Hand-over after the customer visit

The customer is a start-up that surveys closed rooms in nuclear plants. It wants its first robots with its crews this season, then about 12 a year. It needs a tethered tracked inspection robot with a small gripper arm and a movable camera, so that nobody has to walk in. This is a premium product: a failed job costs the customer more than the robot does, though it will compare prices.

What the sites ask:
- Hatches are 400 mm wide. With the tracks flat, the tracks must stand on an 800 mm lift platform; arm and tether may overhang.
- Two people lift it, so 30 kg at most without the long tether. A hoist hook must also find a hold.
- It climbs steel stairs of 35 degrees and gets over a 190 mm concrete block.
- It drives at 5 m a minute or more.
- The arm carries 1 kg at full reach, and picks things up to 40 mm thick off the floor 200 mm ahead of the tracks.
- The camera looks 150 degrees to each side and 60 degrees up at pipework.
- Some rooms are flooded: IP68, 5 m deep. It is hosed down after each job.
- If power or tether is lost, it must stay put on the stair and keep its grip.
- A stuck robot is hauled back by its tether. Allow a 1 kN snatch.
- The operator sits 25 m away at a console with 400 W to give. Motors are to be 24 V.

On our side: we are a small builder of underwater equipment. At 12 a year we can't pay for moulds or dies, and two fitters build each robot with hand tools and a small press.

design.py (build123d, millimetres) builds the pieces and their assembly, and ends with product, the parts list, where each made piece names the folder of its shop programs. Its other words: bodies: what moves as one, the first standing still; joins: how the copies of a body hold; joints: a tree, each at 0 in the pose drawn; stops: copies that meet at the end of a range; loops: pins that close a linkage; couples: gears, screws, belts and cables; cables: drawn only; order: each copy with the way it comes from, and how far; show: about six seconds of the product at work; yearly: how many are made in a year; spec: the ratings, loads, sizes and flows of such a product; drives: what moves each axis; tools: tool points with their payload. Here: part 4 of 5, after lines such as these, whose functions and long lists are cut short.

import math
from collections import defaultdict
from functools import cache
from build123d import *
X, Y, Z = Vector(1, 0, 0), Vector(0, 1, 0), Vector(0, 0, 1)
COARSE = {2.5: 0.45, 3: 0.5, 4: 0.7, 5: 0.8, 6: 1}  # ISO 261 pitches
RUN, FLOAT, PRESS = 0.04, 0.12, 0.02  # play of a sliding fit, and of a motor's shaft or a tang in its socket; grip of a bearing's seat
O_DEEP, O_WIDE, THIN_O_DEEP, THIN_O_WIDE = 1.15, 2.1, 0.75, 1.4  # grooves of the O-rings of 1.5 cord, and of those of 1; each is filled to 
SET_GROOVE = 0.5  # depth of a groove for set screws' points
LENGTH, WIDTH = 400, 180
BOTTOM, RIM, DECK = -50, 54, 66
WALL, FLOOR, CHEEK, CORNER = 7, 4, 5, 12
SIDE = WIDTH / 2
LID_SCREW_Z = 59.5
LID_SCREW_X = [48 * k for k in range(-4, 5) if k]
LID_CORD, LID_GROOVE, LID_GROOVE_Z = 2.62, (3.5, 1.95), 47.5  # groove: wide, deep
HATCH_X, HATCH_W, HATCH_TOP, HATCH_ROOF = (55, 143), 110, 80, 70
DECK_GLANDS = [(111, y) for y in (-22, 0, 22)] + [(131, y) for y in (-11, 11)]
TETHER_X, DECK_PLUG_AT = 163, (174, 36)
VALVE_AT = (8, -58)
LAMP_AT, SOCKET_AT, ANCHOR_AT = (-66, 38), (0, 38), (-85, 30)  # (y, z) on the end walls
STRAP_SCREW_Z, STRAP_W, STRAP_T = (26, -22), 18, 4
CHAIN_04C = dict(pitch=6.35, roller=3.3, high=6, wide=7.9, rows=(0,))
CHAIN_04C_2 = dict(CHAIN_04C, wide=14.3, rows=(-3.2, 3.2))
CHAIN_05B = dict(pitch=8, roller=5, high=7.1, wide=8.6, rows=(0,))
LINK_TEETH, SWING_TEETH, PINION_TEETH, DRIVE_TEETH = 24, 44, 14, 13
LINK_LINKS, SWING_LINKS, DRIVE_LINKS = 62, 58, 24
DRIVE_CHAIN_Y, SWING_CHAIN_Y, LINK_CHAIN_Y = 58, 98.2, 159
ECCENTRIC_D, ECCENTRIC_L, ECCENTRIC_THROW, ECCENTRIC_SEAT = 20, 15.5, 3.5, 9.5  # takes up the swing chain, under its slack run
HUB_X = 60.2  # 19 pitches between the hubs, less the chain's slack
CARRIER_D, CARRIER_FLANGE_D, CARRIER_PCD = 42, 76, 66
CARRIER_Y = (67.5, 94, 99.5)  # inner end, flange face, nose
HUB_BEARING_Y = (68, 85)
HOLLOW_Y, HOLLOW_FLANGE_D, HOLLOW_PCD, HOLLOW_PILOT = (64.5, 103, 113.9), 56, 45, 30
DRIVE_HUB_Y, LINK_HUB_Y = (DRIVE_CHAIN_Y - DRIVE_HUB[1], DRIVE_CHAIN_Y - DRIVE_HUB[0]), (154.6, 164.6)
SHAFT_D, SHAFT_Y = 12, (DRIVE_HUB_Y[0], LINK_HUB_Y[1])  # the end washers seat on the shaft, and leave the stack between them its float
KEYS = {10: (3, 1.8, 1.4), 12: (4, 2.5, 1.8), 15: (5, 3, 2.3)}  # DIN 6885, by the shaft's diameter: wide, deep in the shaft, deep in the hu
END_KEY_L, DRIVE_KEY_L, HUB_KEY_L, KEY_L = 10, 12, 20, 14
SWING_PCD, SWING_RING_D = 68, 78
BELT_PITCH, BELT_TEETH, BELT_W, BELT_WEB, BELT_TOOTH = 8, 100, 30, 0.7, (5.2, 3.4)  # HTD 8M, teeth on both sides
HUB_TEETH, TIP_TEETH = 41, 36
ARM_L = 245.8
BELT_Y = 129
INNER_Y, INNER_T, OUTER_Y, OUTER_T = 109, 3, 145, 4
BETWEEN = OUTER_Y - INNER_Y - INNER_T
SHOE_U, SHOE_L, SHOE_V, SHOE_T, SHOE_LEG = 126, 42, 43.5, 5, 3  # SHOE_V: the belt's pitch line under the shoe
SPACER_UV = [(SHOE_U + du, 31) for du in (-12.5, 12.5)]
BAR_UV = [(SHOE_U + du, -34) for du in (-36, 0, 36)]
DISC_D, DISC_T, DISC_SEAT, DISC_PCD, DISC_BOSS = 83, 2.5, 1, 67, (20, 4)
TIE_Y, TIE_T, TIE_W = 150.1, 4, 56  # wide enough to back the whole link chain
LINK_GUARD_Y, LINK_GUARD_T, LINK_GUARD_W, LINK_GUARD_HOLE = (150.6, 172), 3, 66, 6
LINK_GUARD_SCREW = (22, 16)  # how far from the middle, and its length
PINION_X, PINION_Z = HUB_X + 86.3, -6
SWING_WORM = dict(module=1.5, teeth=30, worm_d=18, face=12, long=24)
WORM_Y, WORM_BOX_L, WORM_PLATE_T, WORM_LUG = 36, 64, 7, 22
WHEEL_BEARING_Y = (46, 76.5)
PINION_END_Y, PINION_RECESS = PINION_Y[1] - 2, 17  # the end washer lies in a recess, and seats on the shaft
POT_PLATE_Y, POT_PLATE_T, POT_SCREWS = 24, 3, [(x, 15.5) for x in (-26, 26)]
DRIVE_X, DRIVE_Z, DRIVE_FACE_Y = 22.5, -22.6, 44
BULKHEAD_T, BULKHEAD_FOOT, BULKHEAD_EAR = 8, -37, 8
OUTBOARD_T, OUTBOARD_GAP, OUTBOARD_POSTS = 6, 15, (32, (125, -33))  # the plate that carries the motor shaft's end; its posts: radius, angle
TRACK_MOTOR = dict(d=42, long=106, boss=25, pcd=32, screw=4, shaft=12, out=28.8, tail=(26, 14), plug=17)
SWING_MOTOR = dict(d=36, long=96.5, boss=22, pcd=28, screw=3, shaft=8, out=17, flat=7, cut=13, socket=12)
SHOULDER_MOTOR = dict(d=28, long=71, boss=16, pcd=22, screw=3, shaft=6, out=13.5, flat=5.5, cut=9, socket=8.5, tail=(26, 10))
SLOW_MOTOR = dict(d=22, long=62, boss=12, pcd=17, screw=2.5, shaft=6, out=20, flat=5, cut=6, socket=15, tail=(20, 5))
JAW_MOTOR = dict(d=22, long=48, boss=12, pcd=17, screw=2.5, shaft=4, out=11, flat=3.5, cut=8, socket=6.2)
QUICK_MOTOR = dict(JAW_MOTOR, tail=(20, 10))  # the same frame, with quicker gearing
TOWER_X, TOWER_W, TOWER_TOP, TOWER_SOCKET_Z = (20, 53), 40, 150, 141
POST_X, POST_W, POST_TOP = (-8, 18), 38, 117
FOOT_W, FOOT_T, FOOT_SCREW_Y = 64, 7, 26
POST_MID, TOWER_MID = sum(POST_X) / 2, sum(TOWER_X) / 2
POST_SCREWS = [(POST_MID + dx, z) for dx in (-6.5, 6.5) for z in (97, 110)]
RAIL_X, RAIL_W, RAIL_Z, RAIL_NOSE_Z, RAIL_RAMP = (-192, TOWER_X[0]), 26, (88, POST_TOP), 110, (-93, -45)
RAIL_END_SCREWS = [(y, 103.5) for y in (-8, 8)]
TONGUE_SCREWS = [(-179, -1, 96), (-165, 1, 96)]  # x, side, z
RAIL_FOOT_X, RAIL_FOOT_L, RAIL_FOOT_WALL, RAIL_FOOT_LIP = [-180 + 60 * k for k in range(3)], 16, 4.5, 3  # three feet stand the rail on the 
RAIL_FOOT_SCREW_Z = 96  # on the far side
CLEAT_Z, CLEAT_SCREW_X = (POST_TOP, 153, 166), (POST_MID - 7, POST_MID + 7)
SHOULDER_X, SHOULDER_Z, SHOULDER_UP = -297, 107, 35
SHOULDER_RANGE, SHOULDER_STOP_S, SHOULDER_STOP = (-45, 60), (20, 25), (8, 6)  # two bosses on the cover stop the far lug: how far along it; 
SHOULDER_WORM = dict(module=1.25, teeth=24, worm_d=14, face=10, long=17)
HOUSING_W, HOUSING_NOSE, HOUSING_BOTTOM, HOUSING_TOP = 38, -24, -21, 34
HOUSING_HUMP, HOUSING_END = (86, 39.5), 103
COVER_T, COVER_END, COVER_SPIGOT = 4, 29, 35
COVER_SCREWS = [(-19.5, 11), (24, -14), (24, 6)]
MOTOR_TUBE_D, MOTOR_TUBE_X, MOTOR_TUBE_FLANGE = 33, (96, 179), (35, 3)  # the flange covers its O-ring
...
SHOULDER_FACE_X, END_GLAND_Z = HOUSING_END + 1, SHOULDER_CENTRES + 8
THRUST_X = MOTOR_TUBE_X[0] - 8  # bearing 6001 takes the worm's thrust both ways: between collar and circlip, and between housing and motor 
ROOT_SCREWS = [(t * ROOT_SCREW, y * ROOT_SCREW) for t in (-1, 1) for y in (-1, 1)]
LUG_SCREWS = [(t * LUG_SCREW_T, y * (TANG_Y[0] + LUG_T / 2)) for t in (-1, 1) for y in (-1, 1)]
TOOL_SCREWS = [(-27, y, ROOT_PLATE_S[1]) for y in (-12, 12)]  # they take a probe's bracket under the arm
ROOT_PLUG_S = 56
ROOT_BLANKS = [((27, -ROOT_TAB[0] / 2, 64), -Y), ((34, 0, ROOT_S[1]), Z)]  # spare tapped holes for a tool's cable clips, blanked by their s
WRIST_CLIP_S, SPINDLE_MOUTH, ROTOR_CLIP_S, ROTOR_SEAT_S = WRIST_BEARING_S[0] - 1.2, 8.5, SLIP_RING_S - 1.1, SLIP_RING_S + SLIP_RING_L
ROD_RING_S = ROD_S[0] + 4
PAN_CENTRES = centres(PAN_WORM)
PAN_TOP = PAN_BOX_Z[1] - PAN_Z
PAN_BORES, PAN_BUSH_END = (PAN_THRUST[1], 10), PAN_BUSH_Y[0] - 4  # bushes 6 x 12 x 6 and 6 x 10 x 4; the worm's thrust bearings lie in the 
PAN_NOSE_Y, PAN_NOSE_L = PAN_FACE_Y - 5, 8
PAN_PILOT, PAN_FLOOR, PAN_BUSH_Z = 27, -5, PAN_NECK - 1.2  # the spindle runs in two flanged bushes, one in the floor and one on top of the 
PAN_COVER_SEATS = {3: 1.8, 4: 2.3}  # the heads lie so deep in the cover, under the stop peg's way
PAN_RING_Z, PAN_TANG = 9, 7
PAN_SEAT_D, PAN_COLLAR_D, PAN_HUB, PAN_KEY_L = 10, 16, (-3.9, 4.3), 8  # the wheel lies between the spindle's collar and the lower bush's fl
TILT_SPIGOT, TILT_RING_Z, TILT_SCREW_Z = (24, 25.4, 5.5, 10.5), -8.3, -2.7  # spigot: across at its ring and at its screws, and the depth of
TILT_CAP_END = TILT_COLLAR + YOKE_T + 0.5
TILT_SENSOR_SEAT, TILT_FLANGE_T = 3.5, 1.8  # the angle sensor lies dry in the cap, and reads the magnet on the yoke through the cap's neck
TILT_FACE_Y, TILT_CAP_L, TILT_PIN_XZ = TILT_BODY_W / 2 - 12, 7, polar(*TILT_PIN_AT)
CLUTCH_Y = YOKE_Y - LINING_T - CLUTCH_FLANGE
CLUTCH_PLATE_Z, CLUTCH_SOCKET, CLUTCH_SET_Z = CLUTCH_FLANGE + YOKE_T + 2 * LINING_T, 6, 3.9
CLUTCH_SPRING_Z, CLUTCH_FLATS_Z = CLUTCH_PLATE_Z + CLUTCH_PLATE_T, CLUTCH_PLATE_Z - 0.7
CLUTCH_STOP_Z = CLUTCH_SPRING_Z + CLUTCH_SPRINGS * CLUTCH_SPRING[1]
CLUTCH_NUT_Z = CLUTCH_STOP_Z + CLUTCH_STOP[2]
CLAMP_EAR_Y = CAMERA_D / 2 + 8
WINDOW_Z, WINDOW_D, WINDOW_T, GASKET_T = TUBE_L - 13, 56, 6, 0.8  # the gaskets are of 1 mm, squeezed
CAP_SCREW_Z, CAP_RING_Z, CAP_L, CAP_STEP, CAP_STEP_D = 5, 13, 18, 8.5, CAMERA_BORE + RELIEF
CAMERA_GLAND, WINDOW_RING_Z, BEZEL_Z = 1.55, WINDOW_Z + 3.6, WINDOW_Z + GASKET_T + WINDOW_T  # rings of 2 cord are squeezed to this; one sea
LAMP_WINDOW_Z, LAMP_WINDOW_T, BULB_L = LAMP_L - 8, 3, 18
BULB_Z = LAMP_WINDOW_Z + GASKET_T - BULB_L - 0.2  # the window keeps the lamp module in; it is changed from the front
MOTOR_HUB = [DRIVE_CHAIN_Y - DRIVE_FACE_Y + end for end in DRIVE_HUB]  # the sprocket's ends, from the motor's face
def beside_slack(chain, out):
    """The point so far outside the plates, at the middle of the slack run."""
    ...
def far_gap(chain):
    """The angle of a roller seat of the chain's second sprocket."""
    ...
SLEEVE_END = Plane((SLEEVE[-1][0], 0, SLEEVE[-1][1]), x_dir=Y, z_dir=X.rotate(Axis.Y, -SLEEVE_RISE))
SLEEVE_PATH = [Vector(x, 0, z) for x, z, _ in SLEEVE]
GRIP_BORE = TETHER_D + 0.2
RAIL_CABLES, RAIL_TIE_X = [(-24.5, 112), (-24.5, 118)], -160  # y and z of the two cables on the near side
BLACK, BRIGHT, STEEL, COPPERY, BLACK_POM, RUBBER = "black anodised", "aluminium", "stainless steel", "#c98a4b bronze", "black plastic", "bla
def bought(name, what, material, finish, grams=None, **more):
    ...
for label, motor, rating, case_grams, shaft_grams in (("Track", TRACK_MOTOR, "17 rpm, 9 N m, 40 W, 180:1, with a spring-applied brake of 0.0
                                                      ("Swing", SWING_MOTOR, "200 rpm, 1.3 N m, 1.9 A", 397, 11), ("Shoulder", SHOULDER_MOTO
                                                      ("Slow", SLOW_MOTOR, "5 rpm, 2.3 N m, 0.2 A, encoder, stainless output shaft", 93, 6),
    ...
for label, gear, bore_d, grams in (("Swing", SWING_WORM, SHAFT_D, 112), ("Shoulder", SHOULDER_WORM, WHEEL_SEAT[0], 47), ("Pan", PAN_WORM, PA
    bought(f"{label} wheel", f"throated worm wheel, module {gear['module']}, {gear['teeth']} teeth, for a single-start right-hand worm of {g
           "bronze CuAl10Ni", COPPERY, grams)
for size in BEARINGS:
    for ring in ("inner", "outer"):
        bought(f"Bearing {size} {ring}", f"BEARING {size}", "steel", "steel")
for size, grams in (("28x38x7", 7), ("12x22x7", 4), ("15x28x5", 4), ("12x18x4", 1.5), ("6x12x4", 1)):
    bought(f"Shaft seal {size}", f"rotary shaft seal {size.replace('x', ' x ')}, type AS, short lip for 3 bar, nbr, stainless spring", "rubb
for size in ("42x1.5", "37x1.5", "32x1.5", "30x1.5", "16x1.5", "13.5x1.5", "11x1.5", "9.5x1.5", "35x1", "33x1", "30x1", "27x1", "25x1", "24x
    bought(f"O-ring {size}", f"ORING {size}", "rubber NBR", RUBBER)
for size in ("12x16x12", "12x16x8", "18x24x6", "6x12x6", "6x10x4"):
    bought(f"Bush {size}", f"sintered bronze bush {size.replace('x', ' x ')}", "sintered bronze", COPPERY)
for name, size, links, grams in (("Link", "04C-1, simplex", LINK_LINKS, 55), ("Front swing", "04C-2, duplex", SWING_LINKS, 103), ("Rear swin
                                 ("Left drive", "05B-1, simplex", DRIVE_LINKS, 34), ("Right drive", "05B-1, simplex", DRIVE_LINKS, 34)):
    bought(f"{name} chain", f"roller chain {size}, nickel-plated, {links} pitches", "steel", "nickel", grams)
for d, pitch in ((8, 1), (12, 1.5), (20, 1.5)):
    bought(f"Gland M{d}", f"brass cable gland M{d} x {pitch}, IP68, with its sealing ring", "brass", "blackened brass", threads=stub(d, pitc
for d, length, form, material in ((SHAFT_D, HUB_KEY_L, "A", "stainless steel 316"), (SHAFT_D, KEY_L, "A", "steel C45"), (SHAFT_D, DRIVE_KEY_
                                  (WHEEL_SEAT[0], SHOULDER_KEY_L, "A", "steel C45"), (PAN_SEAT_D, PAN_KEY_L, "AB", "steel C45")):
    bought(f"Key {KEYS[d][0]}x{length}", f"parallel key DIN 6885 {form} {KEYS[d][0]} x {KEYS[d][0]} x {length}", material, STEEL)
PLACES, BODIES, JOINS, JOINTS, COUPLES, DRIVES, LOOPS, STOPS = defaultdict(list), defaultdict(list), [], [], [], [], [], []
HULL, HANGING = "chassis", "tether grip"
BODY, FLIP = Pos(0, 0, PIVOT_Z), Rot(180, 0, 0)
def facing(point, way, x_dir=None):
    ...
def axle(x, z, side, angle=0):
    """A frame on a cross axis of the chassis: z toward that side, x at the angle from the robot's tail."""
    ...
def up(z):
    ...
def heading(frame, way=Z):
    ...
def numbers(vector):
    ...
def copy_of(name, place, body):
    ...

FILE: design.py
class Steps(list):
    """Steps of assembly. A way is given in the frame of the piece that comes."""

    def put(self, name, place, body=HULL, way=Z, travel=30, join=None, **how):
        """Puts one piece; join is the copy that holds it and the kind of join."""
        copy = copy_of(name, place, body)
        straight = {} if "path" in how or "in_place" in how else {"from": numbers(heading(place, way)), "travel": travel}
        self.append({"put": [copy], **straight, **how})
        if join:
            JOINS.append([copy, *join])
        return copy

    def several(self, name, places, body=HULL, travel=30):
        names = [copy_of(name, place, body) for place in places]
        self.append({"put": names, "from": numbers(heading(places[0])), "travel": travel})
        return names

    def screws(self, kind, d, length, frame, points, way=Z, body=HULL):
        """Every screw, and every housing that screws into another, goes in with medium thread locker."""
        name = f"{kind} screw M{d}x{length}"
        bought(name, f"{dict(Cap='ISO4762', Button='ISO7380', Set='ISO4026')[kind]} M{d}x{length}", "stainless steel 304", STEEL)
        return self.several(name, [frame * facing(point, way) for point in points], body, length + 2)

    def unit(self, parts, way, travel):
        """The parts of one bought unit, each (name, place, body)."""
        names = [copy_of(*part) for part in parts]
        self.append({"put": names, "from": numbers(way), "travel": travel})
        return names

    def group(self, name, steps, *path):
        moves = {"path": [numbers(move) for move in path]} if path[1:] else {"from": numbers(path[0].normalized()), "travel": round(path[0].length, 2)}
        self.extend([{"group": name, "steps": list(steps)}, {"put": [f"@{name}"], **moves}])

    def bearing(self, size, place, housing, body, way, travel=30, holder=HULL):
        inner, outer = self.unit([(f"Bearing {size} inner", place, body), (f"Bearing {size} outer", place, holder)], heading(place, way), travel)
        if housing:
            JOINS.append([outer, housing, "press"])
        return inner

    def motor(self, label, place, turned_to, body, travel, holder=HULL):
        """A gear motor that comes face first; its shaft lies as the frame turned_to does."""
        shaft = facing(place.position, heading(place), heading(turned_to, X))
        return self.unit([(f"{label} motor", place, holder), (f"{label} motor shaft", shaft, body)], -heading(place), travel)

    def face_screws(self, kind, length, motor, place, grip, body=HULL):
        self.screws(kind, motor["screw"], length, place, circle_of(motor["pcd"], 4, grip, 45), body=body)

    def key(self, length, shaft, z, body, d=SHAFT_D, along=Z, name=None, **how):
        wide, deep, _ = KEYS[d]
        self.put(name or f"Key {wide}x{length}", shaft * facing((d / 2 - deep, 0, z), X, along), body, travel=6, **how)

    def end_screw(self, washer, place, body, d=4, length=8):
        self.put(washer, place, body, travel=5)
        self.screws("Button", d, length, place, [(0, 0, 1 if d == 4 else 1.2)], body=body)


def pressed(copy, *others):
    JOINS.extend([copy, other, "press"] for other in others)


def hinge(name, on, moves, at, axis, span=None, **more):
    JOINTS.append({"name": name, "type": "hinge", "on": on, "moves": moves, "at": numbers(at), "axis": numbers(axis), **({"range": [round(end, 2) for end in span]} if span else {}), **more})


def stops(*between):
    """Hard stops at both ends of the last hinge's range."""
    STOPS.extend({"joint": JOINTS[-1]["name"], "at": end, "between": list(between)} for end in JOINTS[-1]["range"])


def drive(joint, by, rated, peak, speed, **more):
    DRIVES.append({"joint": joint, "by": list(by), "rated": rated, "peak": peak, "speed": speed, **more})


def worm_place(gear, wheel, centre, axis):
    """The worm's frame, turned so that its thread lies between the wheel's teeth."""
    radius = gear["module"] * gear["teeth"] / 2
    tooth = min(((wheel * Pos(*point)).position - centre for point in circle_of(2 * radius, gear["teeth"], 0)), key=lambda offset: offset.length)
    return facing(centre, axis, (wheel.position - centre).normalized()) * Rot(0, 0, -360 * tooth.dot(axis) / worm_sizes(gear)[2])


def screw_in(steps, name, gear, place, body, travel):
    return steps.put(name, place, body, travel=travel, lead=round(worm_sizes(gear)[2], 4), at=numbers(place.position))


def worm_stage(body, gear, place, wheel_joint, wheel_at, wheel_axis, between):
    hinge(body, HULL, body, place.position, heading(place))
    sense = wheel_axis.cross(place.position - wheel_at).dot(heading(place))
    COUPLES.append({"follows": body, "drive": wheel_joint, "ratio": -math.copysign(gear["teeth"], sense), "between": between})


def wound(steps, name, place, body=HULL):
    """A chain is laid on and closed by its joining link."""
    return steps.put(name, place, body, in_place="wound")


def bearing_to(dx, dz):
    return math.degrees(math.atan2(dz, dx))


# Ends are -1 for the front and 1 for the rear, sides -1 for the left and 1 for the right. Angles count from the tail, upward.
ENDS, SIDES = {-1: "front", 1: "rear"}, {-1: "left", 1: "right"}
ARM_ANGLE = {-1: 180 + FRONT_DOWN, 1: -REAR_DOWN}
LINK_CHAIN = (CHAIN_04C, (LINK_TEETH, LINK_TEETH), 2 * HUB_X, LINK_LINKS, ARM_ANGLE[-1] + 180)
off_belt = lambda angle: abs(math.remainder(angle - ARM_ANGLE[1] - 180, 360 / HUB_TEETH))

SHAFT_ANGLE = {-1: LINK_CHAIN[4], 1: min((far_gap(LINK_CHAIN) + 360 * k / LINK_TEETH for k in range(LINK_TEETH)), key=off_belt)}
SWING_LINE = {end: bearing_to(end * (PINION_X - HUB_X), PINION_Z) for end in ENDS}
SWING_CHAIN = {end: (CHAIN_04C_2, (SWING_TEETH, PINION_TEETH), math.hypot(PINION_X - HUB_X, PINION_Z), SWING_LINKS, end * (SWING_LINE[end] - ARM_ANGLE[end])) for end in ENDS}
under_chain = lambda out: (Pos(HUB_X, 0) * Rot(0, 0, SWING_LINE[1]) * FLIP * Pos(*beside_slack(SWING_CHAIN[1], out + 0.15))).position
ECCENTRIC_AT, ECCENTRIC_SCREW = ((point.X, point.Y) for point in (under_chain(ECCENTRIC_D / 2), under_chain(ECCENTRIC_D / 2 - ECCENTRIC_THROW)))  # x and z, at the rear
DRIVE_LINE = {end: bearing_to(end * (DRIVE_X - HUB_X), DRIVE_Z) for end in ENDS}
DRIVE_CHAIN = {end: (CHAIN_05B, (DRIVE_TEETH, DRIVE_TEETH), math.hypot(DRIVE_X - HUB_X, DRIVE_Z), DRIVE_LINKS, SHAFT_ANGLE[end] - DRIVE_LINE[end]) for end in ENDS}
TIP_TOOTH = max((on_belt(k) for k in range(BELT_TEETH)), key=lambda point: point.X)
ORDER = Steps()


def across(end, side, y, angle, seen_from=-1):
    """The frame of a chain that starts at a hub."""
    return Pos(0, side * y, 0) * axle(end * HUB_X, 0, seen_from, angle)


def shaft_joint(end, side):
    """Each side's motor drives one hub: the left the rear one, the right the front one."""
    return f"{SIDES[side]} track" if end == -side else f"{ENDS[end]} {SIDES[side]} shaft"


def fit_track_motors():
    unit, found = Steps(), {}
    for side in SIDES:
        end, body = -side, f"{SIDES[side]} motor"
        half = Steps()
        plate = axle(0, 0, side, 90 + 90 * side) * up(DRIVE_FACE_Y)
        face = plate * Pos(DRIVE_X, DRIVE_Z)
        shaft = axle(end * DRIVE_X, DRIVE_Z, side, DRIVE_LINE[end] + far_gap(DRIVE_CHAIN[end]))
        half.put("Motor bulkhead", plate)
        motor = half.motor("Track", face, shaft, body, 25)
        half.face_screws("Cap", 8, TRACK_MOTOR, face, BULKHEAD_T - 4.2)
        half.key(KEY_L, shaft, DRIVE_FACE_Y + sum(MOTOR_HUB) / 2, body)
        sprocket = half.put("Drive sprocket", shaft * up(DRIVE_CHAIN_Y), body, travel=25)
        half.several("Outboard spacer", [plate * Pos(x, z, BULKHEAD_T) for x, z in OUTBOARD_SCREWS], travel=5)
        outboard = half.put("Outboard plate", plate * up(OUTBOARD_Y - DRIVE_FACE_Y), travel=10)
        half.bearing("6901", shaft * up(OUTBOARD_Y), outboard, body, Z, 10)
        half.screws("Button", 4, 30, plate, [(x, z, OUTBOARD_Y + OUTBOARD_T - DRIVE_FACE_Y) for x, z in OUTBOARD_SCREWS])
        half.end_screw("Shaft end washer", shaft * up(OUTBOARD_Y + OUTBOARD_T), body)
        unit.group(f"{body} on its bulkhead", half, Y * side * 120)
        hinge(body, HULL, body, face.position, -Y)
        drive(shaft_joint(end, side), motor, 8, 16, 102, brake=True)
        found[side] = sprocket
    ORDER.group("track motors", unit, Z * 120)
    ORDER.screws("Cap", 4, 16, BODY, [(x, y, BULKHEAD_FOOT + BULKHEAD_EAR) for x, y in BULKHEAD_SCREWS])
    return found


def fit_hub(tub, end, side, motor_sprocket):
    name = f"{ENDS[end]} {SIDES[side]}"
    arm_body, shaft_body = f"{name} arm", f"{name} hub"
    fixed, arm, turning = (axle(end * HUB_X, 0, side, angle) for angle in (0, ARM_ANGLE[end], SHAFT_ANGLE[end]))
    hub, sleeve, nose = Steps(), Steps(), HOLLOW_Y[2]
    carrier = hub.put("Bearing carrier", fixed)
    first = hub.bearing("6805", fixed * up(HUB_BEARING_Y[1]), carrier, arm_body, Z, 20)
    hub.put("Shaft seal 28x38x7", fixed * up(HUB_BEARING_Y[1] + 7), travel=10, join=(carrier, "press"))
    hollow = sleeve.put("Hollow shaft", arm, arm_body)
    sleeve.put("Bush 12x16x12", arm * up(HOLLOW_Y[0]), arm_body, -Z, 15, (hollow, "press"))
    sleeve.put("Bush 12x16x12", arm * up(nose - 20), arm_body, Z, 25, (hollow, "press"))
    sleeve.put("Shaft seal 12x22x7", arm * up(nose - 7.4), arm_body, Z, 10, (hollow, "press"))
    hub.group(f"{name} hollow shaft", sleeve, Y * side * 40)  # a tube through the carrier's empty back backs the bearing's inner ring
    second = hub.bearing("6805", fixed * up(HUB_BEARING_Y[0]), carrier, arm_body, -Z, 20)  # pressed on both rings at once, with both flanges on a stepped anvil
    pressed(hollow, first, second)
    hub.put("Circlip 25", arm * up(HOLLOW_CLIP_Y), arm_body, -Z, 6)
    hub.put("Track shaft", turning, shaft_body, travel=70)
    hub.put("Circlip 12", turning * up(SHAFT_CLIP_Y), shaft_body, -Z, 18)
    if end == -side:
        hub.key(DRIVE_KEY_L, turning, SHAFT_Y[0], shaft_body, along=-Z)
        sprocket = hub.put("Drive sprocket", turning * up(DRIVE_CHAIN_Y) * FLIP, shaft_body, Z, 18)
        hub.end_screw("Shaft end washer", turning * up(DRIVE_HUB_Y[0]) * FLIP, shaft_body)
    hub.put("O-ring 42x1.5", fixed * up(SIDE - O_DEEP / 2), way=-Z, travel=45)
    ORDER.group(f"{name} hub", hub, Y * side * 50)
    ORDER.screws("Button", 4, 10, fixed, circle_of(CARRIER_PCD, 4, CARRIER_Y[1], 45))
    hinge(f"{name} swing", HULL, arm_body, arm.position, -Y * end, [limit + (FRONT_DOWN if end < 0 else REAR_DOWN) for limit in (-90, 90)])
    hinge(shaft_joint(end, side), HULL, shaft_body, arm.position, -Y)
    if end == -side:
        chain = wound(ORDER, f"{SIDES[side].title()} drive chain", across(end, side, DRIVE_CHAIN_Y, DRIVE_LINE[end]))
        COUPLES.append({"follows": f"{SIDES[side]} motor", "drive": shaft_joint(end, side), "between": [motor_sprocket, sprocket], "belt": chain})


def fit_swing_drive(tub, end, side):
    name = f"{ENDS[end]} {SIDES[side]}"
    shaft_body, worm_body = f"{name} pinion", f"{name} worm"
    box, shaft = axle(end * PINION_X, PINION_Z, side, 90 + 90 * side), axle(end * PINION_X, PINION_Z, side, SWING_LINE[end] - end * far_gap(SWING_CHAIN[end]))
    line = facing((box * Pos(0, SWING_CENTRES, WORM_Y)).position, -X * end, Y)
    worm_at = worm_place(SWING_WORM, shaft * up(WORM_Y), line.position, heading(line))
    unit, motor_side, feedback = Steps(), Steps(), Steps()
    housing = unit.put("Worm box", box)
    rings = [unit.bearing("6001", box * up(y), housing, shaft_body, way, 40) for y, way in zip(WHEEL_BEARING_Y, (-Z, Z))]
    spindle = unit.put("Pinion shaft", shaft, shaft_body, travel=60)
    pressed(spindle, *rings)
    unit.key(KEY_L, shaft, SWING_KEY_Y, shaft_body, path=[numbers(heading(shaft, X) * 3), numbers(-Y * side * 40)])
    wheel = unit.put("Swing wheel", shaft * up(WORM_Y), shaft_body, -Z, 40)
    unit.put("Circlip 12", shaft * up(WHEEL_CLIP_Y), shaft_body, -Z, 25)
    worm_copy = screw_in(unit, "Swing worm", SWING_WORM, worm_at, worm_body, 70)
    pressed(worm_copy, *[unit.bearing("6901", frame * up(WORM_SEAT), housing, worm_body, Z, 10) for frame in (line, line * FLIP)])
    outer, inner = line * FLIP * up(WORM_BOX_L / 2), line * up(WORM_BOX_L / 2)
    face = inner * up(WORM_PLATE_T) * FLIP
    unit.put("Worm plate", outer, travel=6)
    motor_side.put("Worm plate", inner)
    motor = motor_side.motor("Swing", face, worm_at, worm_body, 22)
    motor_side.face_screws("Button", 8, SWING_MOTOR, face, WORM_PLATE_T - 3.5)
    unit.group(f"{name} swing motor", motor_side, heading(line) * 20)
    for plate in (outer, inner):
        unit.screws("Cap", 4, 14, plate, [(x, 0, WORM_PLATE_T) for x in (-WORM_LUG, WORM_LUG)])
    feedback.put("Pot plate", box * up(POT_PLATE_Y))
    pot = BODY * facing((end * PINION_X, side * POT_PLATE_Y, PINION_Z), Y * side, -X * end)
    pressed(feedback.unit([("Potentiometer", pot, HULL), ("Potentiometer spindle", pot * up(-8), shaft_body)], -Y * side, 15)[1], spindle)
    unit.group(f"{name} potentiometer", feedback, -Y * side * 30)
    unit.screws("Cap", 3, 8, box, [(x, y, POT_PLATE_Y) for x, y in POT_SCREWS], -Z)
    ORDER.group(f"{name} swing drive", unit, -Y * side * 18.5, Z * 120)
    seats = [(x, y, SIDE) for x, y, _ in WORM_BOX_SCREWS]
    ORDER.several("Bonded seal", [box * Pos(seat) for seat in seats], travel=5)
    ORDER.screws("Button", 5, 16, box * up(1), seats)
    ORDER.put("Shaft seal 15x28x5", box * up(SIDE - 5), travel=20, join=(tub, "press"))
    pinion = ORDER.put("Swing pinion", shaft, shaft_body, travel=15)
    ORDER.end_screw("Shaft end washer", shaft * up(PINION_END_Y), shaft_body)
    hinge(shaft_body, HULL, shaft_body, shaft.position, -Y * end)
    worm_stage(worm_body, SWING_WORM, worm_at, shaft_body, (shaft * up(WORM_Y)).position, -Y * end, [worm_copy, wheel])
    drive(f"{name} swing", motor, 30, 45, 12)
    return pinion


def fit_track_arm(end, side, pinion):
    name = f"{ENDS[end]} {SIDES[side]}"
    body, shaft_body, tip_body = f"{name} arm", f"{name} hub", f"{name} tip"
    arm, turning, out = axle(end * HUB_X, 0, side, ARM_ANGLE[end]), axle(end * HUB_X, 0, side, SHAFT_ANGLE[end]), Y * side
    flat = lambda y: Pos(out * y) * axle(end * HUB_X, 0, -end, ARM_ANGLE[end])
    spots = lambda uv, y: [(flat(y) * Pos(u, v)).position for u, v, *_ in uv]
    tip = lambda y: facing(spots([(ARM_L, 0)], y)[0], out, heading(arm, X))
    inner, outer, roller, world = Steps(), Steps(), Steps(), Location()
    inner_face, outer_face = INNER_Y + INNER_T, OUTER_Y + OUTER_T
    plate = inner.put("Inner plate", flat(INNER_Y + INNER_T / 2), body)
    for spot in spots(DISC_SCREWS, inner_face):
        inner.put("Clinch nut", facing(spot, out), body, travel=5, join=(plate, "press"))
    sprocket = inner.put("Swing sprocket", arm, body, -Z, 5)
    inner.screws("Button", 5, 10, arm, circle_of(SWING_PCD, 4, inner_face, 45), body=body)
    inner.several("Plate spacer", [facing(spot, out) for spot in spots(SPACER_UV + BAR_UV, inner_face)], body, 5)
    inner.screws("Button", 5, 12, world, spots(SPACER_UV + BAR_UV, INNER_Y), -out, body)
    inner.put("Slide bar", flat(inner_face + BETWEEN / 2), body, Z * -end * side, 35)
    outer.put("Outer plate", flat(OUTER_Y + OUTER_T / 2), body)
    outer.put("Flanged bush 12", arm * up(OUTER_Y) * FLIP, body, Z, 8, (BODIES[body][-1], "press"))
    for steps, place, length in ((inner, tip(INNER_Y) * FLIP, 8), (outer, tip(outer_face), 6)):
        steps.put("Tip disc", place, body, travel=8)
        steps.screws("Button", 4, length, place, circle_of(DISC_PCD, 2, DISC_T - DISC_SEAT, 90), body=body)
    centre, screw = (Vector(end * x, side * SIDE, z) for x, z in (ECCENTRIC_AT, ECCENTRIC_SCREW))
    ORDER.put("Chain eccentric", BODY * facing(centre, out, screw - centre), travel=5)
    ORDER.screws("Cap", 5, 16, BODY, [screw + out * ECCENTRIC_SEAT], out)
    ORDER.group(f"{name} inner plate", inner, out * 70)
    ORDER.screws("Button", 5, 8, arm, circle_of(HOLLOW_PCD, 6, inner_face), body=body)
    chain = wound(ORDER, f"{ENDS[end].title()} swing chain", across(end, side, SWING_CHAIN_Y, SWING_LINE[end], end))
    ORDER.key(HUB_KEY_L, turning, BELT_Y, shaft_body)
    hub_wheel = ORDER.put("Hub wheel", turning * up(BELT_Y), shaft_body, travel=55)
    tip_wheel = roller.put("Tip wheel", flat(BELT_Y) * Pos(ARM_L, 0) * Rot(0, 0, bearing_to(TIP_TOOTH.X - ARM_L, TIP_TOOTH.Y)), tip_body)
    roller.put("Tip axle", tip(0), tip_body, travel=45, join=(tip_wheel, "press"))
    ORDER.group(f"{name} tip wheel", roller, out * 45)
    belt = wound(ORDER, "Track belt", flat(BELT_Y), body)  # it is endless, and is slid over both wheels from the side
    ORDER.group(f"{name} outer plate", outer, out * 25)
    ORDER.screws("Button", 5, 12, world, spots(BAR_UV, outer_face), out, body)
    ORDER.put("Tension shoe", facing(spots([(SHOE_U, 0)], outer_face)[0], out, heading(flat(0), Y).cross(out)), body, Y, 40)
    ORDER.screws("Button", 5, 16, world, spots(SPACER_UV, outer_face + SHOE_LEG), out, body)
    for place in (tip(AXLE_Y[0]) * FLIP, tip(AXLE_Y[1])):
        ORDER.end_screw("Washer M5", place, tip_body, 5, 10)
    hinge(tip_body, body, tip_body, tip(BELT_Y).position, -Y)
    COUPLES.append({"follows": f"{name} pinion", "drive": f"{name} swing", "between": [pinion, sprocket], "belt": chain})
    COUPLES.append({"follows": tip_body, "drive": shaft_joint(end, side), "between": [tip_wheel, hub_wheel], "belt": belt})  # the arm's swing turns it too


def fit_link(side):
    tie, frame, sprockets = Steps(), axle(0, 0, side), {}
    bar = tie.put("Tie bar", frame * up(TIE_Y))
    for end in ENDS:
        tie.put("Flanged bush 12", frame * Pos(end * HUB_X, 0, TIE_Y) * FLIP, travel=8, join=(bar, "press"))
    tie.put("Chain slipper", frame * up(TIE_Y + TIE_T), travel=5)
    tie.screws("Button", 4, 10, frame, [(0, 0, TIE_Y + TIE_T + SLIPPER_T - 2)])
    ORDER.group(f"{SIDES[side]} tie bar", tie, Y * side * 20)
    for end in ENDS:
        turning, body = axle(end * HUB_X, 0, side, SHAFT_ANGLE[end]), f"{ENDS[end]} {SIDES[side]} hub"
        ORDER.key(END_KEY_L, turning, SHAFT_Y[1], body, name="End key")
        sprockets[end] = ORDER.put("Link sprocket", turning, body, travel=12)
        ORDER.end_screw("Shaft end washer", turning * up(LINK_HUB_Y[1]), body)
    chain = wound(ORDER, "Link chain", across(-1, side, LINK_CHAIN_Y, 0))
    ORDER.put("Link guard", frame * up(LINK_GUARD_Y[0]))
    ORDER.screws("Button", 4, LINK_GUARD_SCREW[1], frame, [(k * LINK_GUARD_SCREW[0], 0, TIE_Y + LINK_GUARD_SCREW[1]) for k in (-1, 1)])
    COUPLES.append({"follows": shaft_joint(side, side), "drive": shaft_joint(-side, side), "between": [sprockets[side], sprockets[-side]], "belt": chain})


def lamp(place, body):
    steps = Steps()
    steps.put("Lamp head", place, body)
    steps.put("Lamp module", place * up(BULB_Z), body)
    steps.put("Lamp gasket", place * up(LAMP_WINDOW_Z), body, travel=10)
    steps.put("Lamp window", place * up(LAMP_WINDOW_Z + GASKET_T), body, travel=10)
    steps.put("Lamp bezel", place * up(LAMP_WINDOW_Z + GASKET_T + LAMP_WINDOW_T), body, travel=10)
    return steps


FRONT_LAMP = BODY * facing((-LENGTH / 2, *LAMP_AT), -X)
REAR_SOCKET = BODY * facing((LENGTH / 2, *SOCKET_AT), X)
ANCHOR = BODY * facing((LENGTH / 2 + BOLT_EYE_H, *ANCHOR_AT), X, Y)
GRIP = BODY * Pos(GRIP_AT[0], 0, GRIP_AT[1])
ROPE_EYES = [ANCHOR * facing((SWING_BOLT[3] / 2, 0, 0), X, Y), GRIP * facing((-GRIP_BORE / 2 - SWING_BOLT[3], 0, GRIP_BAIL), -X, Z)]
DECK_PLUG = BODY * Pos(*DECK_PLUG_AT, DECK)
BOARD = BODY * Pos(BOARD_X, 0, HATCH_ROOF - BOARD_POST) * Rot(0, 180, 0)
SLEEVE_NECK_AT = BODY * SLEEVE_END.location
CLAMPS = [SLEEVE_NECK_AT * up(z) for z in SLEEVE_CLAMPS]
GUIDE = SLEEVE_NECK_AT * Pos(0, -(SLEEVE[-1][2] + ROPE_GUIDE[1]) / 2, ROPE_GUIDE_Z)


def fit_hull():
    tub = ORDER.put("Chassis tub", BODY)
    ORDER.put("Leak probe", BODY * Pos(PROBE_X, 0, BOTTOM + FLOOR), travel=120, join=(tub, "glue"))
    sprockets = fit_track_motors()
    for side in SIDES:
        ORDER.put("Lifting strap", axle(0, 0, 1, 180) * up(SIDE if side > 0 else -SIDE - STRAP_T), way=Z * side, travel=5)  # the left one is turned over
        ORDER.screws("Button", 5, 10, BODY, [(0, side * (SIDE + STRAP_T), z) for z in STRAP_SCREW_Z], Y * side)
        for end in ENDS:
            fit_hub(tub, end, side, sprockets[side])
    pinions = {(end, side): fit_swing_drive(tub, end, side) for side in SIDES for end in ENDS}
    ORDER.put("O-ring 16x1.5", FRONT_LAMP * up(-O_DEEP / 2), travel=5)
    ORDER.group("front lamp", lamp(FRONT_LAMP, HULL), -X * 12)
    ORDER.put("O-ring 16x1.5", REAR_SOCKET * up(-O_DEEP / 2), travel=5)
    ORDER.put("Rear socket", REAR_SOCKET, travel=10)
    ORDER.put("Swing bolt", ANCHOR, travel=12)
    lid = Steps()
    lid.put("Deck lid", BODY)
    lid.put("Lid O-ring", BODY * up(LID_GROOVE_Z + LID_GROOVE[0] / 2), way=-Z, travel=8)
    lid.several("Board spacer", [BOARD * Pos(x, y, -BOARD_POST) for x, y in BOARD_HOLES])
    lid.put("Terminal board", BOARD)
    lid.screws("Cap", 3, 12, BOARD, [(x, y, BOARD_T) for x, y in BOARD_HOLES])
    lid.several("Gland M12", [BODY * Pos(x, y, HATCH_TOP) for x, y in DECK_GLANDS], travel=10)
    gland = lid.put("Gland M20", BODY * Pos(TETHER_X, 0, DECK), travel=10)
    lid.put("Elbow plug", DECK_PLUG, travel=10)
    lid.put("Test valve", BODY * facing((*VALVE_AT, DECK), Z, -X), travel=10)
    ORDER.group("lid", lid, Z * 30)
    for side in SIDES:
        ORDER.screws("Button", 4, 12, BODY, [(x, side * SIDE, LID_SCREW_Z) for x in LID_SCREW_X], Y * side)
        for end in ENDS:
            fit_track_arm(end, side, pinions[end, side])
        fit_link(side)
    return gland


SHOULDER = BODY * Pos(SHOULDER_X, 0, SHOULDER_Z)
ARM = SHOULDER * Rot(0, SHOULDER_UP - 90, 0)
END_GLAND = SHOULDER * facing((END_BLOCK_X[1], 0, END_GLAND_Z), X)
TOOL_SOCKET = BODY * facing((TOWER_X[1], 0, TOWER_SOCKET_Z), X)


def fit_boom():
    boom, unit, tube, lid, half = Steps(), Steps(), Steps(), Steps(), HOUSING_W / 2
    shaft, line = SHOULDER * facing((0, 0, 0), Y, heading(ARM)), SHOULDER * facing((0, 0, SHOULDER_CENTRES), X, Y)
    worm_at = worm_place(SHOULDER_WORM, shaft, line.position, X)
    housing = unit.put("Shoulder housing", SHOULDER)
    unit.put("Flanged bush 6", line * up(-14), travel=120, join=(housing, "press"))
    cover = lid.put("Shoulder cover", SHOULDER)
    for steps, holder, side in ((unit, housing, -1), (lid, cover, 1)):
        frame = SHOULDER * facing((0, 0, 0), Y * side)
        steps.put("Bush 12x16x8", frame * up(half - 12), travel=15, join=(holder, "press"))
        steps.put("Shaft seal 12x18x4", frame * up(half - 4), travel=6, join=(holder, "press"))
    lid.put("O-ring 35x1", shaft * up(half - COVER_T - THIN_O_DEEP / 2), way=-Z, travel=12)
    rotor = Steps()
    rotor.put("Shoulder shaft", shaft, "arm")
    rotor.key(SHOULDER_KEY_L, shaft, 0, "arm", WHEEL_SEAT[0])
    wheel = rotor.put("Shoulder wheel", shaft, "arm", travel=35)
    unit.group("shoulder shaft", rotor, Y * 50)
    worm_copy = screw_in(unit, "Shoulder worm", SHOULDER_WORM, worm_at, "shoulder worm", 120)
    pressed(worm_copy, unit.bearing("6001", line * up(THRUST_X), housing, "shoulder worm", Z, 20))
    unit.put("Circlip 12", line * up(MOTOR_TUBE_X[0]), "shoulder worm", travel=10)
    unit.group("shoulder cover", lid, Y * 22)
    unit.screws("Button", 3, 6, SHOULDER, [(x, half - 1.7, z) for x, z in COVER_SCREWS], Y)
    face = line * up(SHOULDER_FACE_X) * FLIP
    tube.put("Motor tube", line * up(MOTOR_TUBE_X[0]))
    motor = tube.motor("Shoulder", face, worm_at, "shoulder worm", 100)
    tube.face_screws("Cap", 10, SHOULDER_MOTOR, face, SHOULDER_FACE_X - MOTOR_TUBE_X[0] - 3.2)
    tube.put("O-ring 30x1", line * up(HOUSING_END - THIN_O_DEEP / 2), way=-Z, travel=20)
    unit.group("shoulder motor", tube, X * 20)
    unit.put("Tube collar", SHOULDER, way=X, travel=70)
    unit.screws("Set", 4, 4, SHOULDER, [(sum(COLLAR_X) / 2, MOTOR_TUBE_D / 2 + 4, SHOULDER_CENTRES)], Y)
    unit.put("O-ring 30x1.5", line * up(END_RING_X), travel=8)
    end = Steps()
    end.put("End block", SHOULDER)
    end.put("Gland M12", END_GLAND, travel=10)
    unit.group("end block", end, X * 24)
    for side in SIDES:
        unit.screws("Set", 4, 4, SHOULDER, [(END_BLOCK_X[0] + RELIEF_SCREW, side * (MOTOR_TUBE_D / 2 + 4), SHOULDER_CENTRES)], Y * side)
    boom.put("Deck rail", BODY)
    boom.group("shoulder", unit, -X * 100)
    for x, side, z in TONGUE_SCREWS:
        boom.screws("Button", 5, 12, BODY, [(x, side * RAIL_W / 2, z)], Y * side)
    for x in RAIL_FOOT_X:
        boom.put("Rail foot", BODY * Pos(x, 0, 0), way=-Z, travel=16)
    boom.screws("Button", 4, 8, BODY, [(x, RAIL_W / 2 + RAIL_FOOT_WALL, RAIL_FOOT_SCREW_Z) for x in RAIL_FOOT_X], Y)
    boom.put("Rail post", BODY, way=-Z, travel=35)
    for side in SIDES:
        boom.screws("Button", 4, 12, BODY, [(x, side * POST_W / 2, z) for x, z in POST_SCREWS], Y * side)
    boom.put("Tower", BODY, way=X, travel=5)
    boom.screws("Cap", 5, 35, BODY, [(TOWER_X[1] - 8, y, z) for y, z in RAIL_END_SCREWS], X)
    boom.put("Tool socket", TOOL_SOCKET, travel=10)
    ORDER.put("O-ring 11x1.5", BODY * Pos(TOWER_MID, 0, DECK - O_DEEP / 2), travel=5)
    ORDER.group("boom", boom, Z * 30)
    ORDER.screws("Cap", 5, 14, BODY, [(x, y, DECK + FOOT_T) for x, y in FOOT_SCREWS])
    ORDER.put("Cleat base", BODY, travel=40)
    ORDER.put("Cleat cap", BODY, travel=5)
    ORDER.screws("Cap", 4, 55, BODY, [(x, 0, CLEAT_Z[2]) for x in CLEAT_SCREW_X])
    hinge("shoulder", HULL, "arm", SHOULDER.position, Y, [end - SHOULDER_UP for end in SHOULDER_RANGE], after={"tilt": 15})  # above 50 degrees the console has the camera look up, out of the arm's way
    stops("Shoulder lug-1", cover)
    worm_stage("shoulder worm", SHOULDER_WORM, worm_at, "shoulder", SHOULDER.position, Y, [worm_copy, wheel])
    drive("shoulder", motor, 10, 15, 10)


ROD_OUT = JAW_PIVOT_Y * math.tan(math.radians(JAW_OPEN))
ROD_TRAVEL = (-ROD_OUT, JAW_PIVOT_Y * math.tan(math.radians(JAW_WIDEST)) - ROD_OUT)
WRIST_PLUG = ARM * facing((ROOT_GLAND_T, 0, ROOT_S[0]), -Z, -Y)


def fit_gripper_arm():
    (root, back, tube, wrist, pack, head, fingers), along = (Steps() for _ in range(7)), heading(ARM)
    tube.put("Arm tube", ARM, "arm")
    roll_motor = tube.motor("Slow", ARM * up(ROLL_FACE_S), ARM, "wrist", 75, "arm")
    tube.face_screws("Cap", 6, SLOW_MOTOR, ARM * up(ROLL_FACE_S), 2.3, "arm")
    tube.put("O-ring 37x1.5", ARM * up(BELL_S[2] - O_DEEP / 2), "arm", travel=5)
    housing = wrist.put("Wrist housing", ARM, "arm")
    first = wrist.bearing("6805", ARM * up(WRIST_BEARING_S[1]), housing, "wrist", Z, 18, "arm")
    wrist.put("Shaft seal 28x38x7", ARM * up(WRIST_BEARING_S[1] + 7), "arm", Z, 10, (housing, "press"))
    spindle = wrist.put("Wrist spindle", ARM, "wrist", travel=50)  # a tube through the housing's empty back backs the bearing's inner ring
    second = wrist.bearing("6805", ARM * up(WRIST_BEARING_S[0]), housing, "wrist", -Z, 25, "arm")  # pressed on both rings at once, with spindle and housing on a stepped anvil
    pressed(spindle, first, second)
    wrist.put("Circlip 25", ARM * up(WRIST_CLIP_S), "wrist", -Z, 18)
    wrist.unit([("Slip ring stator", ARM * up(SLIP_RING_S), "arm"), ("Slip ring rotor", ARM * up(SLIP_RING_S), "wrist")], -along, 18)  # it comes out with the wrist, and unplugs
    wrist.put("Circlip 12", ARM * up(ROTOR_CLIP_S + 0.1), "wrist", -Z, 8)
    tube.group("wrist", wrist, along * 28)
    for k, (x, y, s) in enumerate(circle_of(WRIST_PCD, 6, WRIST_S[1], 30)):
        tube.screws("Cap", 3, 10, ARM, [(x, y, s)], body="arm")
        tube[-1] = {"put": tube[-1]["put"], "path": [numbers(along * 11), numbers(heading(ARM, Vector(x, y).normalized()) * 10)]}
    pack.put("Jaw motor plate", ARM * up(JAW_FACE_S), "wrist")
    jaw_motor = pack.motor("Jaw", ARM * up(JAW_FACE_S), ARM, "jaw screw", 15, "wrist")
    pack.face_screws("Cap", 6, JAW_MOTOR, ARM * up(JAW_FACE_S), JAW_PLATE_T - 2.7, "wrist")
    screw = pack.put("Jaw screw", ARM, "jaw screw", travel=10)
    pack.unit([("Thrust bearing cage", ARM * up(HEAD_WEB_S[0] - THRUST_BEARING[2]), "jaw screw"), ("Thrust bearing race", ARM * up(HEAD_WEB_S[0] - 1), "wrist")], along, 22)
    tube.group("jaw motor", pack, along * 58)
    head.put("Gripper head", ARM, "wrist")
    head.put("O-ring 30x1.5", ARM * up(HEAD_S[0] + O_DEEP / 2), "wrist", -Z, 5)
    tube.group("gripper head", head, along * 40)
    rod = fingers.put("Push rod", ARM * up(ROD_OUT), "push rod")
    fingers.put("O-ring 13.5x1.5", ARM * up(ROD_RING_S + ROD_OUT), "push rod", -Z, 8)
    jaws, pin_at = [], (ARM * up(JAW_PIVOT_S + ROD_OUT)).position
    for side, turn in zip(SIDES, (0, 180)):
        place, body = ARM * Rot(0, 0, turn) * facing((0, -JAW_PIVOT_Y, JAW_PIVOT_S), -X, Z) * Rot(0, 0, -JAW_OPEN), f"{SIDES[side]} jaw"
        jaws.append(fingers.put("Jaw", place, body, -Y, 25))
        hinge(body, "wrist", body, place.position, -heading(place), (-JAW_OPEN, JAW_WIDEST - JAW_OPEN))
        LOOPS.append({"between": [body, "push rod"], "type": "slot", "at": numbers(pin_at), "axis": numbers(heading(place)), "along": numbers(heading(place, Y))})
    pin = fingers.put("Cross pin", ARM * facing((-7, 0, JAW_PIVOT_S + ROD_OUT), X), "push rod", travel=18, join=(rod, "press"))
    tube.group("jaws", fingers, along * 35)
    for side, jaw in zip(SIDES, jaws):  # the grooves grip in the jaw, the plain ends turn in the head
        tube.put("Jaw pin", ARM * facing((-HEAD_NOSE[1] / 2, side * JAW_PIVOT_Y, JAW_PIVOT_S), X), f"{SIDES[side]} jaw", travel=44, join=(jaw, "press"))
    tube.put("O-ring 33x1", ARM * up(ROOT_S[1] - THIN_O_DEEP / 2), "arm", -Z, 25)
    root.put("Root block", ARM, "arm")
    root.put("Elbow plug", WRIST_PLUG, "arm", travel=15)
    root.put("Screw plug", ARM * facing((ROOT_TAB[1], 0, ROOT_PLUG_S), X), "arm", travel=10)
    for point, way in ROOT_BLANKS:
        root.screws("Button", 3, 4, ARM, [point], way, "arm")
    root.group("arm tube", tube, along * 30)  # it is screwed home with its leads loose; they are then plugged through the block's open back
    back.put("Root plate", ARM, "arm")
    back.put("O-ring 32x1.5", ARM * Pos(0, 0, ROOT_PLATE_S[1] - O_DEEP / 2), "arm", travel=5)
    back.put("Lead socket", ARM * up(ROOT_PLATE_S[1] - JUNCTION_DEEP), "arm", travel=8, join=(BODIES["arm"][-2], "glue"))
    back.screws("Cap", 4, 6, ARM, TOOL_SCREWS, body="arm")
    root.group("root plate", back, -along * 1.5, heading(ARM, -X) * 65)
    root.screws("Button", 4, 10, ARM, [(t, y, ROOT_PLATE_S[0] + 2.4) for t, y in ROOT_SCREWS], -Z, "arm")
    lugs = [ARM * Rot(0, 0, turn) * Pos(0, TANG_Y[0], 0) for turn in (0, 180)]
    for lug in lugs:
        ORDER.put("Shoulder lug", lug, "arm", Y, 10)
    ORDER.group("gripper arm", root, along * 30)
    ORDER.screws("Button", 4, 16, ARM, [(t, y, ROOT_PLATE_S[1]) for t, y in LUG_SCREWS], body="arm")
    for lug in lugs:
        ORDER.screws("Set", 4, 6, lug, [((TANG[1] - FLOAT) / 2 + 6, LUG_SET_Y, 0)], X, "arm")
    hinge("wrist roll", "arm", "wrist", (ARM * up(WRIST_S[0])).position, along, (-180, 180))  # the slip ring lets it run on, so it needs no stop
    JOINTS.append({"name": "grip", "type": "slide", "on": "wrist", "moves": "push rod", "at": numbers(pin_at), "axis": numbers(along), "range": [round(end, 3) for end in ROD_TRAVEL]})
    hinge("jaw screw", "wrist", "jaw screw", (ARM * up(ROD_S[0])).position, along)
    COUPLES.append({"follows": "jaw screw", "drive": "grip", "ratio": -360 / COARSE[6], "between": [screw, rod]})
    STOPS.extend({"joint": "grip", "at": round(end, 3), "between": pair} for end, pair in zip(ROD_TRAVEL, (jaws, [pin, jaws[0]])))
    drive("wrist roll", roll_motor, 2, 3, 30)
    drive("grip", jaw_motor, 520, 780, 1)  # at the rod; 50 N at each jaw's tip


PAN = BODY * Pos(PAN_X, 0, PAN_Z)
TILT = BODY * Pos(TILT_X, 0, TILT_Z)
CRADLE = TILT * Rot(0, TILT_UP, 0)
PAN_GLAND = PAN * facing((CAN_CAP[0] / 2 - PAN_CENTRES, CAN_GLAND_Y, 0), X)
TILT_PLUG = TILT * facing((0, -TILT_BODY_W / 2 - TILT_CAP_END, 0), -Y, Vector(polar(1, 28)).rotate(Axis.X, -90))
TILT_READER = TILT * facing((0, TILT_SENSOR[2] - TILT_SENSOR_SEAT - TILT_BODY_W / 2, 0), -Y, X)
CAMERA = CRADLE * facing((CAMERA_X[1] - CAMERA_CAP, 0, CAMERA_Z), -X, Z)
CAMERA_PLUG = CAMERA * up(-CAMERA_CAP) * facing((0, 0, 0), -Z, -X)
LAMP = CRADLE * facing(CAMERA_LAMP, -X, Z)

LAMP_PLUG = LAMP * up(-LAMP_TAIL) * FLIP


def fit_camera():
    unit, rotor, top, can, end, tilt, far_end, saddle, camera, light = (Steps() for _ in range(10))
    line = PAN * facing((-PAN_CENTRES, 0, 0), Y, X)
    worm_at = worm_place(PAN_WORM, PAN, line.position, Y)
    thrust = lambda seat: [("Pan thrust race", seat, HULL), ("Pan thrust cage", seat * up(PAN_RACE_T), "pan worm")]
    box = unit.put("Pan box", PAN)
    unit.put("Bush 6x10x4", line * up(PAN_BUSH_END), travel=52, join=(box, "press"))
    unit.unit(thrust(line * up(PAN_BUSH_Y[0])), Y, 48)  # stuck together and in its place by grease, until the worm comes
    unit.put("Pan bush", PAN * up(PAN_FLOOR), join=(box, "press"))
    rotor.put("Pan spindle", PAN, "pan")
    rotor.key(PAN_KEY_L, PAN, PAN_HUB[0], "pan", PAN_SEAT_D, -Z)
    wheel = rotor.put("Pan wheel", PAN, "pan", -Z, 15)
    rotor.put("O-ring 9.5x1.5", PAN * up(PAN_RING_Z), "pan", travel=20)
    unit.group("pan spindle", rotor, Z * 30)
    worm_copy = screw_in(unit, "Pan worm", PAN_WORM, worm_at, "pan worm", 50)
    unit.unit(thrust(line * up(PAN_BUSH_Y[1]) * FLIP), Y, 22)
    unit.put("Bush 6x12x6", line * up(PAN_BUSH_Y[1]), travel=18, join=(box, "press"))
    unit.put("O-ring 27x1", PAN * up(PAN_TOP - THIN_O_DEEP / 2), travel=18)
    cover = top.put("Pan cover", PAN)
    top.put("Flanged bush 12", PAN * up(PAN_BUSH_Z), travel=8, join=(cover, "press"))
    unit.group("pan cover", top, Z * 25)
    unit.screws("Button", 3, 8, PAN, [(x, y, PAN_TOP + PAN_COVER_T - PAN_COVER_SEATS[3]) for x, y in PAN_COVER_SCREWS])
    face = line * up(PAN_FACE_Y) * FLIP
    can.put("Pan motor can", line * up(PAN_NOSE_Y))
    pan_motor = can.motor("Quick", face, worm_at, "pan worm", 70)
    can.face_screws("Cap", 6, QUICK_MOTOR, face, PAN_FACE_Y - PAN_NOSE_Y - 2.5)
    can.put("O-ring 25x1", line * up(CAN_RING_Y), travel=8)
    can.put("O-ring 25x1", line * up(PAN_NOSE_Y + PAN_NOSE_L - THIN_O_DEEP / 2), way=-Z, travel=16)
    unit.group("pan motor", can, Y * 16)
    end.put("Pan motor cap", line)
    end.put("Gland M8", PAN_GLAND, travel=8)
    unit.group("pan motor cap", end, Y * 18)
    for side in SIDES:
        unit.screws("Set", 4, 4, line, [(side * (CAN_D / 2 - SET_GROOVE + 4), 0, CAN_CAP_Y[0] + RELIEF_SCREW)], X * side)
    ORDER.group("pan drive", unit, Z * 30)
    ORDER.screws("Button", 4, 30, BODY, [(x, y, PAN_BOX_Z[1] + PAN_COVER_T - PAN_COVER_SEATS[4]) for x, y in PAN_BOX_SCREWS])
    brace = BODY * facing((0, -HOUSING_W / 2, 0), -Y, X)
    ORDER.put("Post brace", brace, travel=5)
    ORDER.screws("Button", 3, 8, brace, [(x, z, BRACE_T) for x, z in BRACE_SCREWS])
    ends = {side: TILT * facing((0, 0, 0), Y * side, X) for side in SIDES}
    yokes = {side: CRADLE * facing((0, side * YOKE_Y, 0), Y * side, -X * side) for side in SIDES}
    half = TILT_BODY_W / 2
    body = tilt.put("Tilt body", TILT, "pan")
    pin = tilt.put("Stop pin", TILT * facing((-TILT_PIN_XZ[0], half - TILT_PIN[2], TILT_PIN_XZ[1]), Y), "pan", travel=10, join=(body, "press"))
    tilt_motor = tilt.motor("Slow", ends[1] * up(TILT_FACE_Y), yokes[1], "camera", 112, "pan")
    tilt.face_screws("Cap", 6, SLOW_MOTOR, ends[1] * up(TILT_FACE_Y), 2.3, "pan")
    tilt.put("O-ring 24x1", ends[1] * up(half - THIN_O_DEEP / 2), "pan", travel=12)
    cap = tilt.put("Seal cap", ends[1] * up(half), "pan", travel=15)
    tilt.put("Shaft seal 6x12x4", ends[1] * up(half - 2.5), "pan", Z, 12, (cap, "press"))
    ORDER.group("tilt drive", tilt, Z * 12)
    ORDER.screws("Cap", 4, 25, TILT, [(PAN_X - TILT_X, 0, TILT_BODY_H / 2 - 4.2)], body="pan")
    plate = saddle.put("Bearing yoke", yokes[-1], "camera")
    saddle.put("Bush 18x24x6", yokes[-1], "camera", travel=8, join=(plate, "press"))
    saddle.put("Tilt magnet", yokes[-1] * FLIP, "camera", travel=5, join=(plate, "glue"))
    journal_cap = far_end.put("Tilt motor cap", ends[-1] * up(half), "pan")
    far_end.put("Tilt sensor", TILT_READER, "pan", -Z, 16, (journal_cap, "glue"))
    far_end.put("O-ring 22x1", ends[-1] * up(half + TILT_RING_Z), "pan", -Z, 5)
    far_end.group("bearing yoke", saddle, -Y * 10)
    far_end.put("Elbow plug", TILT_PLUG, "pan", travel=8)
    ORDER.group("tilt journal", far_end, -Y * 14)
    for side in SIDES:
        ORDER.screws("Set", 3, 4, TILT, [(side * ((TILT_SPIGOT[1] - RUN) / 2 - SET_GROOVE + 4), -half - TILT_SCREW_Z, 0)], X * side, "pan")
    clutch = yokes[1] * up(CLUTCH_Y - YOKE_Y)
    ORDER.put("Clutch hub", clutch, "camera", travel=10)
    ORDER.screws("Set", 3, 4, clutch, [(SLOW_MOTOR["flat"] - SLOW_MOTOR["shaft"] / 2 + 4, 0, CLUTCH_SET_Z)], X, "camera")
    ORDER.put("Clutch lining", yokes[1] * up(-LINING_T), "camera", travel=25)
    yoke = ORDER.put("Drive yoke", yokes[1], "camera", travel=25)
    ORDER.put("Clutch lining", yokes[1] * up(YOKE_T), "camera", travel=18)
    ORDER.put("Clutch washer", clutch * up(CLUTCH_PLATE_Z), "camera", travel=18)
    for k in range(CLUTCH_SPRINGS):  # every other one is turned over
        over = k % 2
        ORDER.put("Disc spring", clutch * up(CLUTCH_SPRING_Z + (k + over) * CLUTCH_SPRING[1]) * Rot(180 * over, 0, 0), "camera", -Z if over else Z, 14)
    for name, z in (("Washer M10", CLUTCH_STOP_Z), ("Clutch nut", CLUTCH_NUT_Z)):
        ORDER.put(name, clutch * up(z), "camera", travel=12)
    band = ORDER.put("Camera saddle", CRADLE, "camera")
    for side in SIDES:
        ORDER.screws("Button", 4, 14, yokes[side], [(x, z, YOKE_T) for x, z in YOKE_SCREWS], body="camera")
    back = Steps()
    tube = camera.put("Camera tube", CAMERA, "camera")
    camera.put("Camera gasket", CAMERA * up(WINDOW_Z), "camera", travel=16)
    camera.put("O-ring 56x2", CAMERA * up(WINDOW_RING_Z), "camera", travel=14)
    camera.put("Camera window", CAMERA * up(WINDOW_Z + GASKET_T), "camera", travel=16)
    camera.put("Camera bezel", CAMERA * up(BEZEL_Z), "camera", travel=10)
    back.put("Camera cap", CAMERA, "camera")
    back.put("O-ring 56x2", CAMERA * up(CAP_RING_Z), "camera", travel=8)
    back.put("Camera module", CAMERA * up(10), "camera", travel=12, join=(BODIES["camera"][-2], "glue"))
    back.put("Camera ring", CAMERA * up(MODULE_L), "camera", travel=14)
    camera.group("camera module", back, heading(CAMERA) * -WINDOW_Z)
    ORDER.group("camera", camera, heading(CAMERA) * -140)
    JOINS.append([tube, band, "clamp"])
    for x, y, z in circle_of(CAMERA_D, 3, CAP_SCREW_Z, -60):
        ORDER.screws("Button", 3, 8, CAMERA, [(x, y, z)], Vector(x, y), "camera")
    ORDER.screws("Cap", 4, 20, CRADLE, [(0, CLAMP_EAR_Y, CAMERA_Z + 11)], body="camera")
    ORDER.put("Elbow plug", CAMERA_PLUG, "camera", travel=8)
    light.put("Lamp tail", LAMP, "camera")
    light.put("O-ring 16x1.5", LAMP * up(-O_DEEP / 2), "camera", travel=5)
    light.group("camera lamp head", lamp(LAMP, "camera"), heading(LAMP) * 12)
    light.put("Lamp plug", LAMP_PLUG, "camera", travel=10)
    ORDER.group("camera lamp", light, heading(LAMP) * 110)
    ORDER.screws("Set", 4, 4, CRADLE, [(0, CAMERA_LAMP[1] - (LAMP_D - RUN) / 2 - 4, CAMERA_LAMP[2])], -Y, "camera")
    # A front arm that is more than 12 degrees up can meet the camera when this is panned over 25 degrees to either side.
    # The console's table of tilt over pan holds the front swings too, read by their potentiometers, and stops all four drives 2 degrees before they meet.
    hinge("pan", HULL, "pan", PAN.position, Z, (-PAN_RANGE, PAN_RANGE))
    stops(body, cover)
    # The arm goes down before the camera does. The camera's tail meets the robot before the upper stop: at 30 degrees up looking ahead, 25 looking left, 78 to 81 looking right.
    # The console keeps it 2 short by a table of tilt over pan, which it reads against the absolute sensors; no stop is needed to find a zero.
    hinge("tilt", "pan", "camera", TILT.position, Y, [end - TILT_UP for end in TILT_RANGE], after={"shoulder": -30 - SHOULDER_UP, "pan": -105})
    stops(yoke, pin)
    worm_stage("pan worm", PAN_WORM, worm_at, "pan", PAN.position, Z, [worm_copy, wheel])
    drive("pan", pan_motor, 3.5, 5, 20)
    drive("tilt", tilt_motor, 2, 3, 12)


LOOM_TIE = BODY * facing((153, 0, 158), (-0.5, 0, 0.87), Y) * Rot(0, 0, 180)
SLACK_TIE = BODY * facing((-45, -25, 129), (-0.8, 0, -0.6), Y) * Rot(0, 0, 90)


def fit_tether(gland):
    guard = Steps()
    sleeve = guard.put("Tether sleeve", BODY, join=(gland, "press"))  # stretched over the gland, and held there by the foot clamp
    guard.put("Foot clamp", BODY * Pos(SLEEVE_PATH[0]) * up(-SLEEVE_SOCKET / 2), way=-Z, travel=SLEEVE_SOCKET + 2, join=(sleeve, "clamp"))
    ORDER.group("tether guard", guard, Z * 16)
    guide = ORDER.put("Rope guide", GUIDE, way=-Y, travel=10)  # it is threaded on the rope before the eyes are swaged
    for place in CLAMPS:
        JOINS.append([ORDER.put("Band clamp", place, travel=SLEEVE_NECK, join=(sleeve, "clamp")), guide, "clamp"])
    ORDER.put("Tether plug", SLEEVE_NECK_AT * up(SLEEVE_NECK), travel=SLEEVE_NECK, join=(sleeve, "press"))  # it slides in, and the band clamps are then drawn up on it
    ORDER.put("Cable grip", GRIP, HANGING, in_place="threaded")
    for eye, body in zip(ROPE_EYES, (HULL, HANGING)):  # each nut is only run up, so that the eye swings into line with the pull
        ORDER.put("Rope eye", eye, body, travel=5)
        ORDER.screws("Button", 6, 20, eye, [(0, 0, -SWING_BOLT[3])], -Z, body)
        ORDER.put("Lock nut M6", eye * up(ROPE_EYE_T), body, travel=12)
    hinge(HANGING, HULL, HANGING, GRIP.position, Z, slack=True)  # the grip hangs on rope and tether, and twists with them
    ORDER.put("Rail tie", BODY * Pos(RAIL_TIE_X, 0, 0), join=("Deck rail-1", "tie"), in_place="tied")
    for place in (LOOM_TIE, SLACK_TIE):
        ORDER.put("Bundle tie", place, in_place="tied")


tether_gland = fit_hull()
fit_boom()
fit_gripper_arm()
fit_camera()
fit_tether(tether_gland)
ORDER.put("Concrete block", Pos(*BLOCK_AT), way=-Y, travel=500)



LEAD, CABLE_D = 1.5, 5  # inside, the cores to a load lie flat, side by side
LOOM_Z, LOOP_Z = 48, -25  # the leads run just under the lid, their loops end near the floor
CABLES = []


def at(place, z=0, x=0, y=0):
    """A point of a frame, counted from the pivots like the chassis's sizes."""
    return (place * Pos(x, y, z)).position - Z * PIVOT_Z


def cable(d, finish, *stations):
    """Each station is (body, point) or (body, point, direction); without one it runs from its neighbour before to its neighbour after."""
    points = [Vector(station[1]) for station in stations]
    ways = [Vector(station[2]) if station[2:] else (points[k + 1] - points[k]).normalized() + (points[k] - points[k - 1]).normalized() for k, station in enumerate(stations)]
    CABLES.append({"d": d, "finish": finish, "through": [[station[0], numbers(point + Z * PIVOT_Z), numbers(way.normalized())] for station, point, way in zip(stations, points, ways)]})
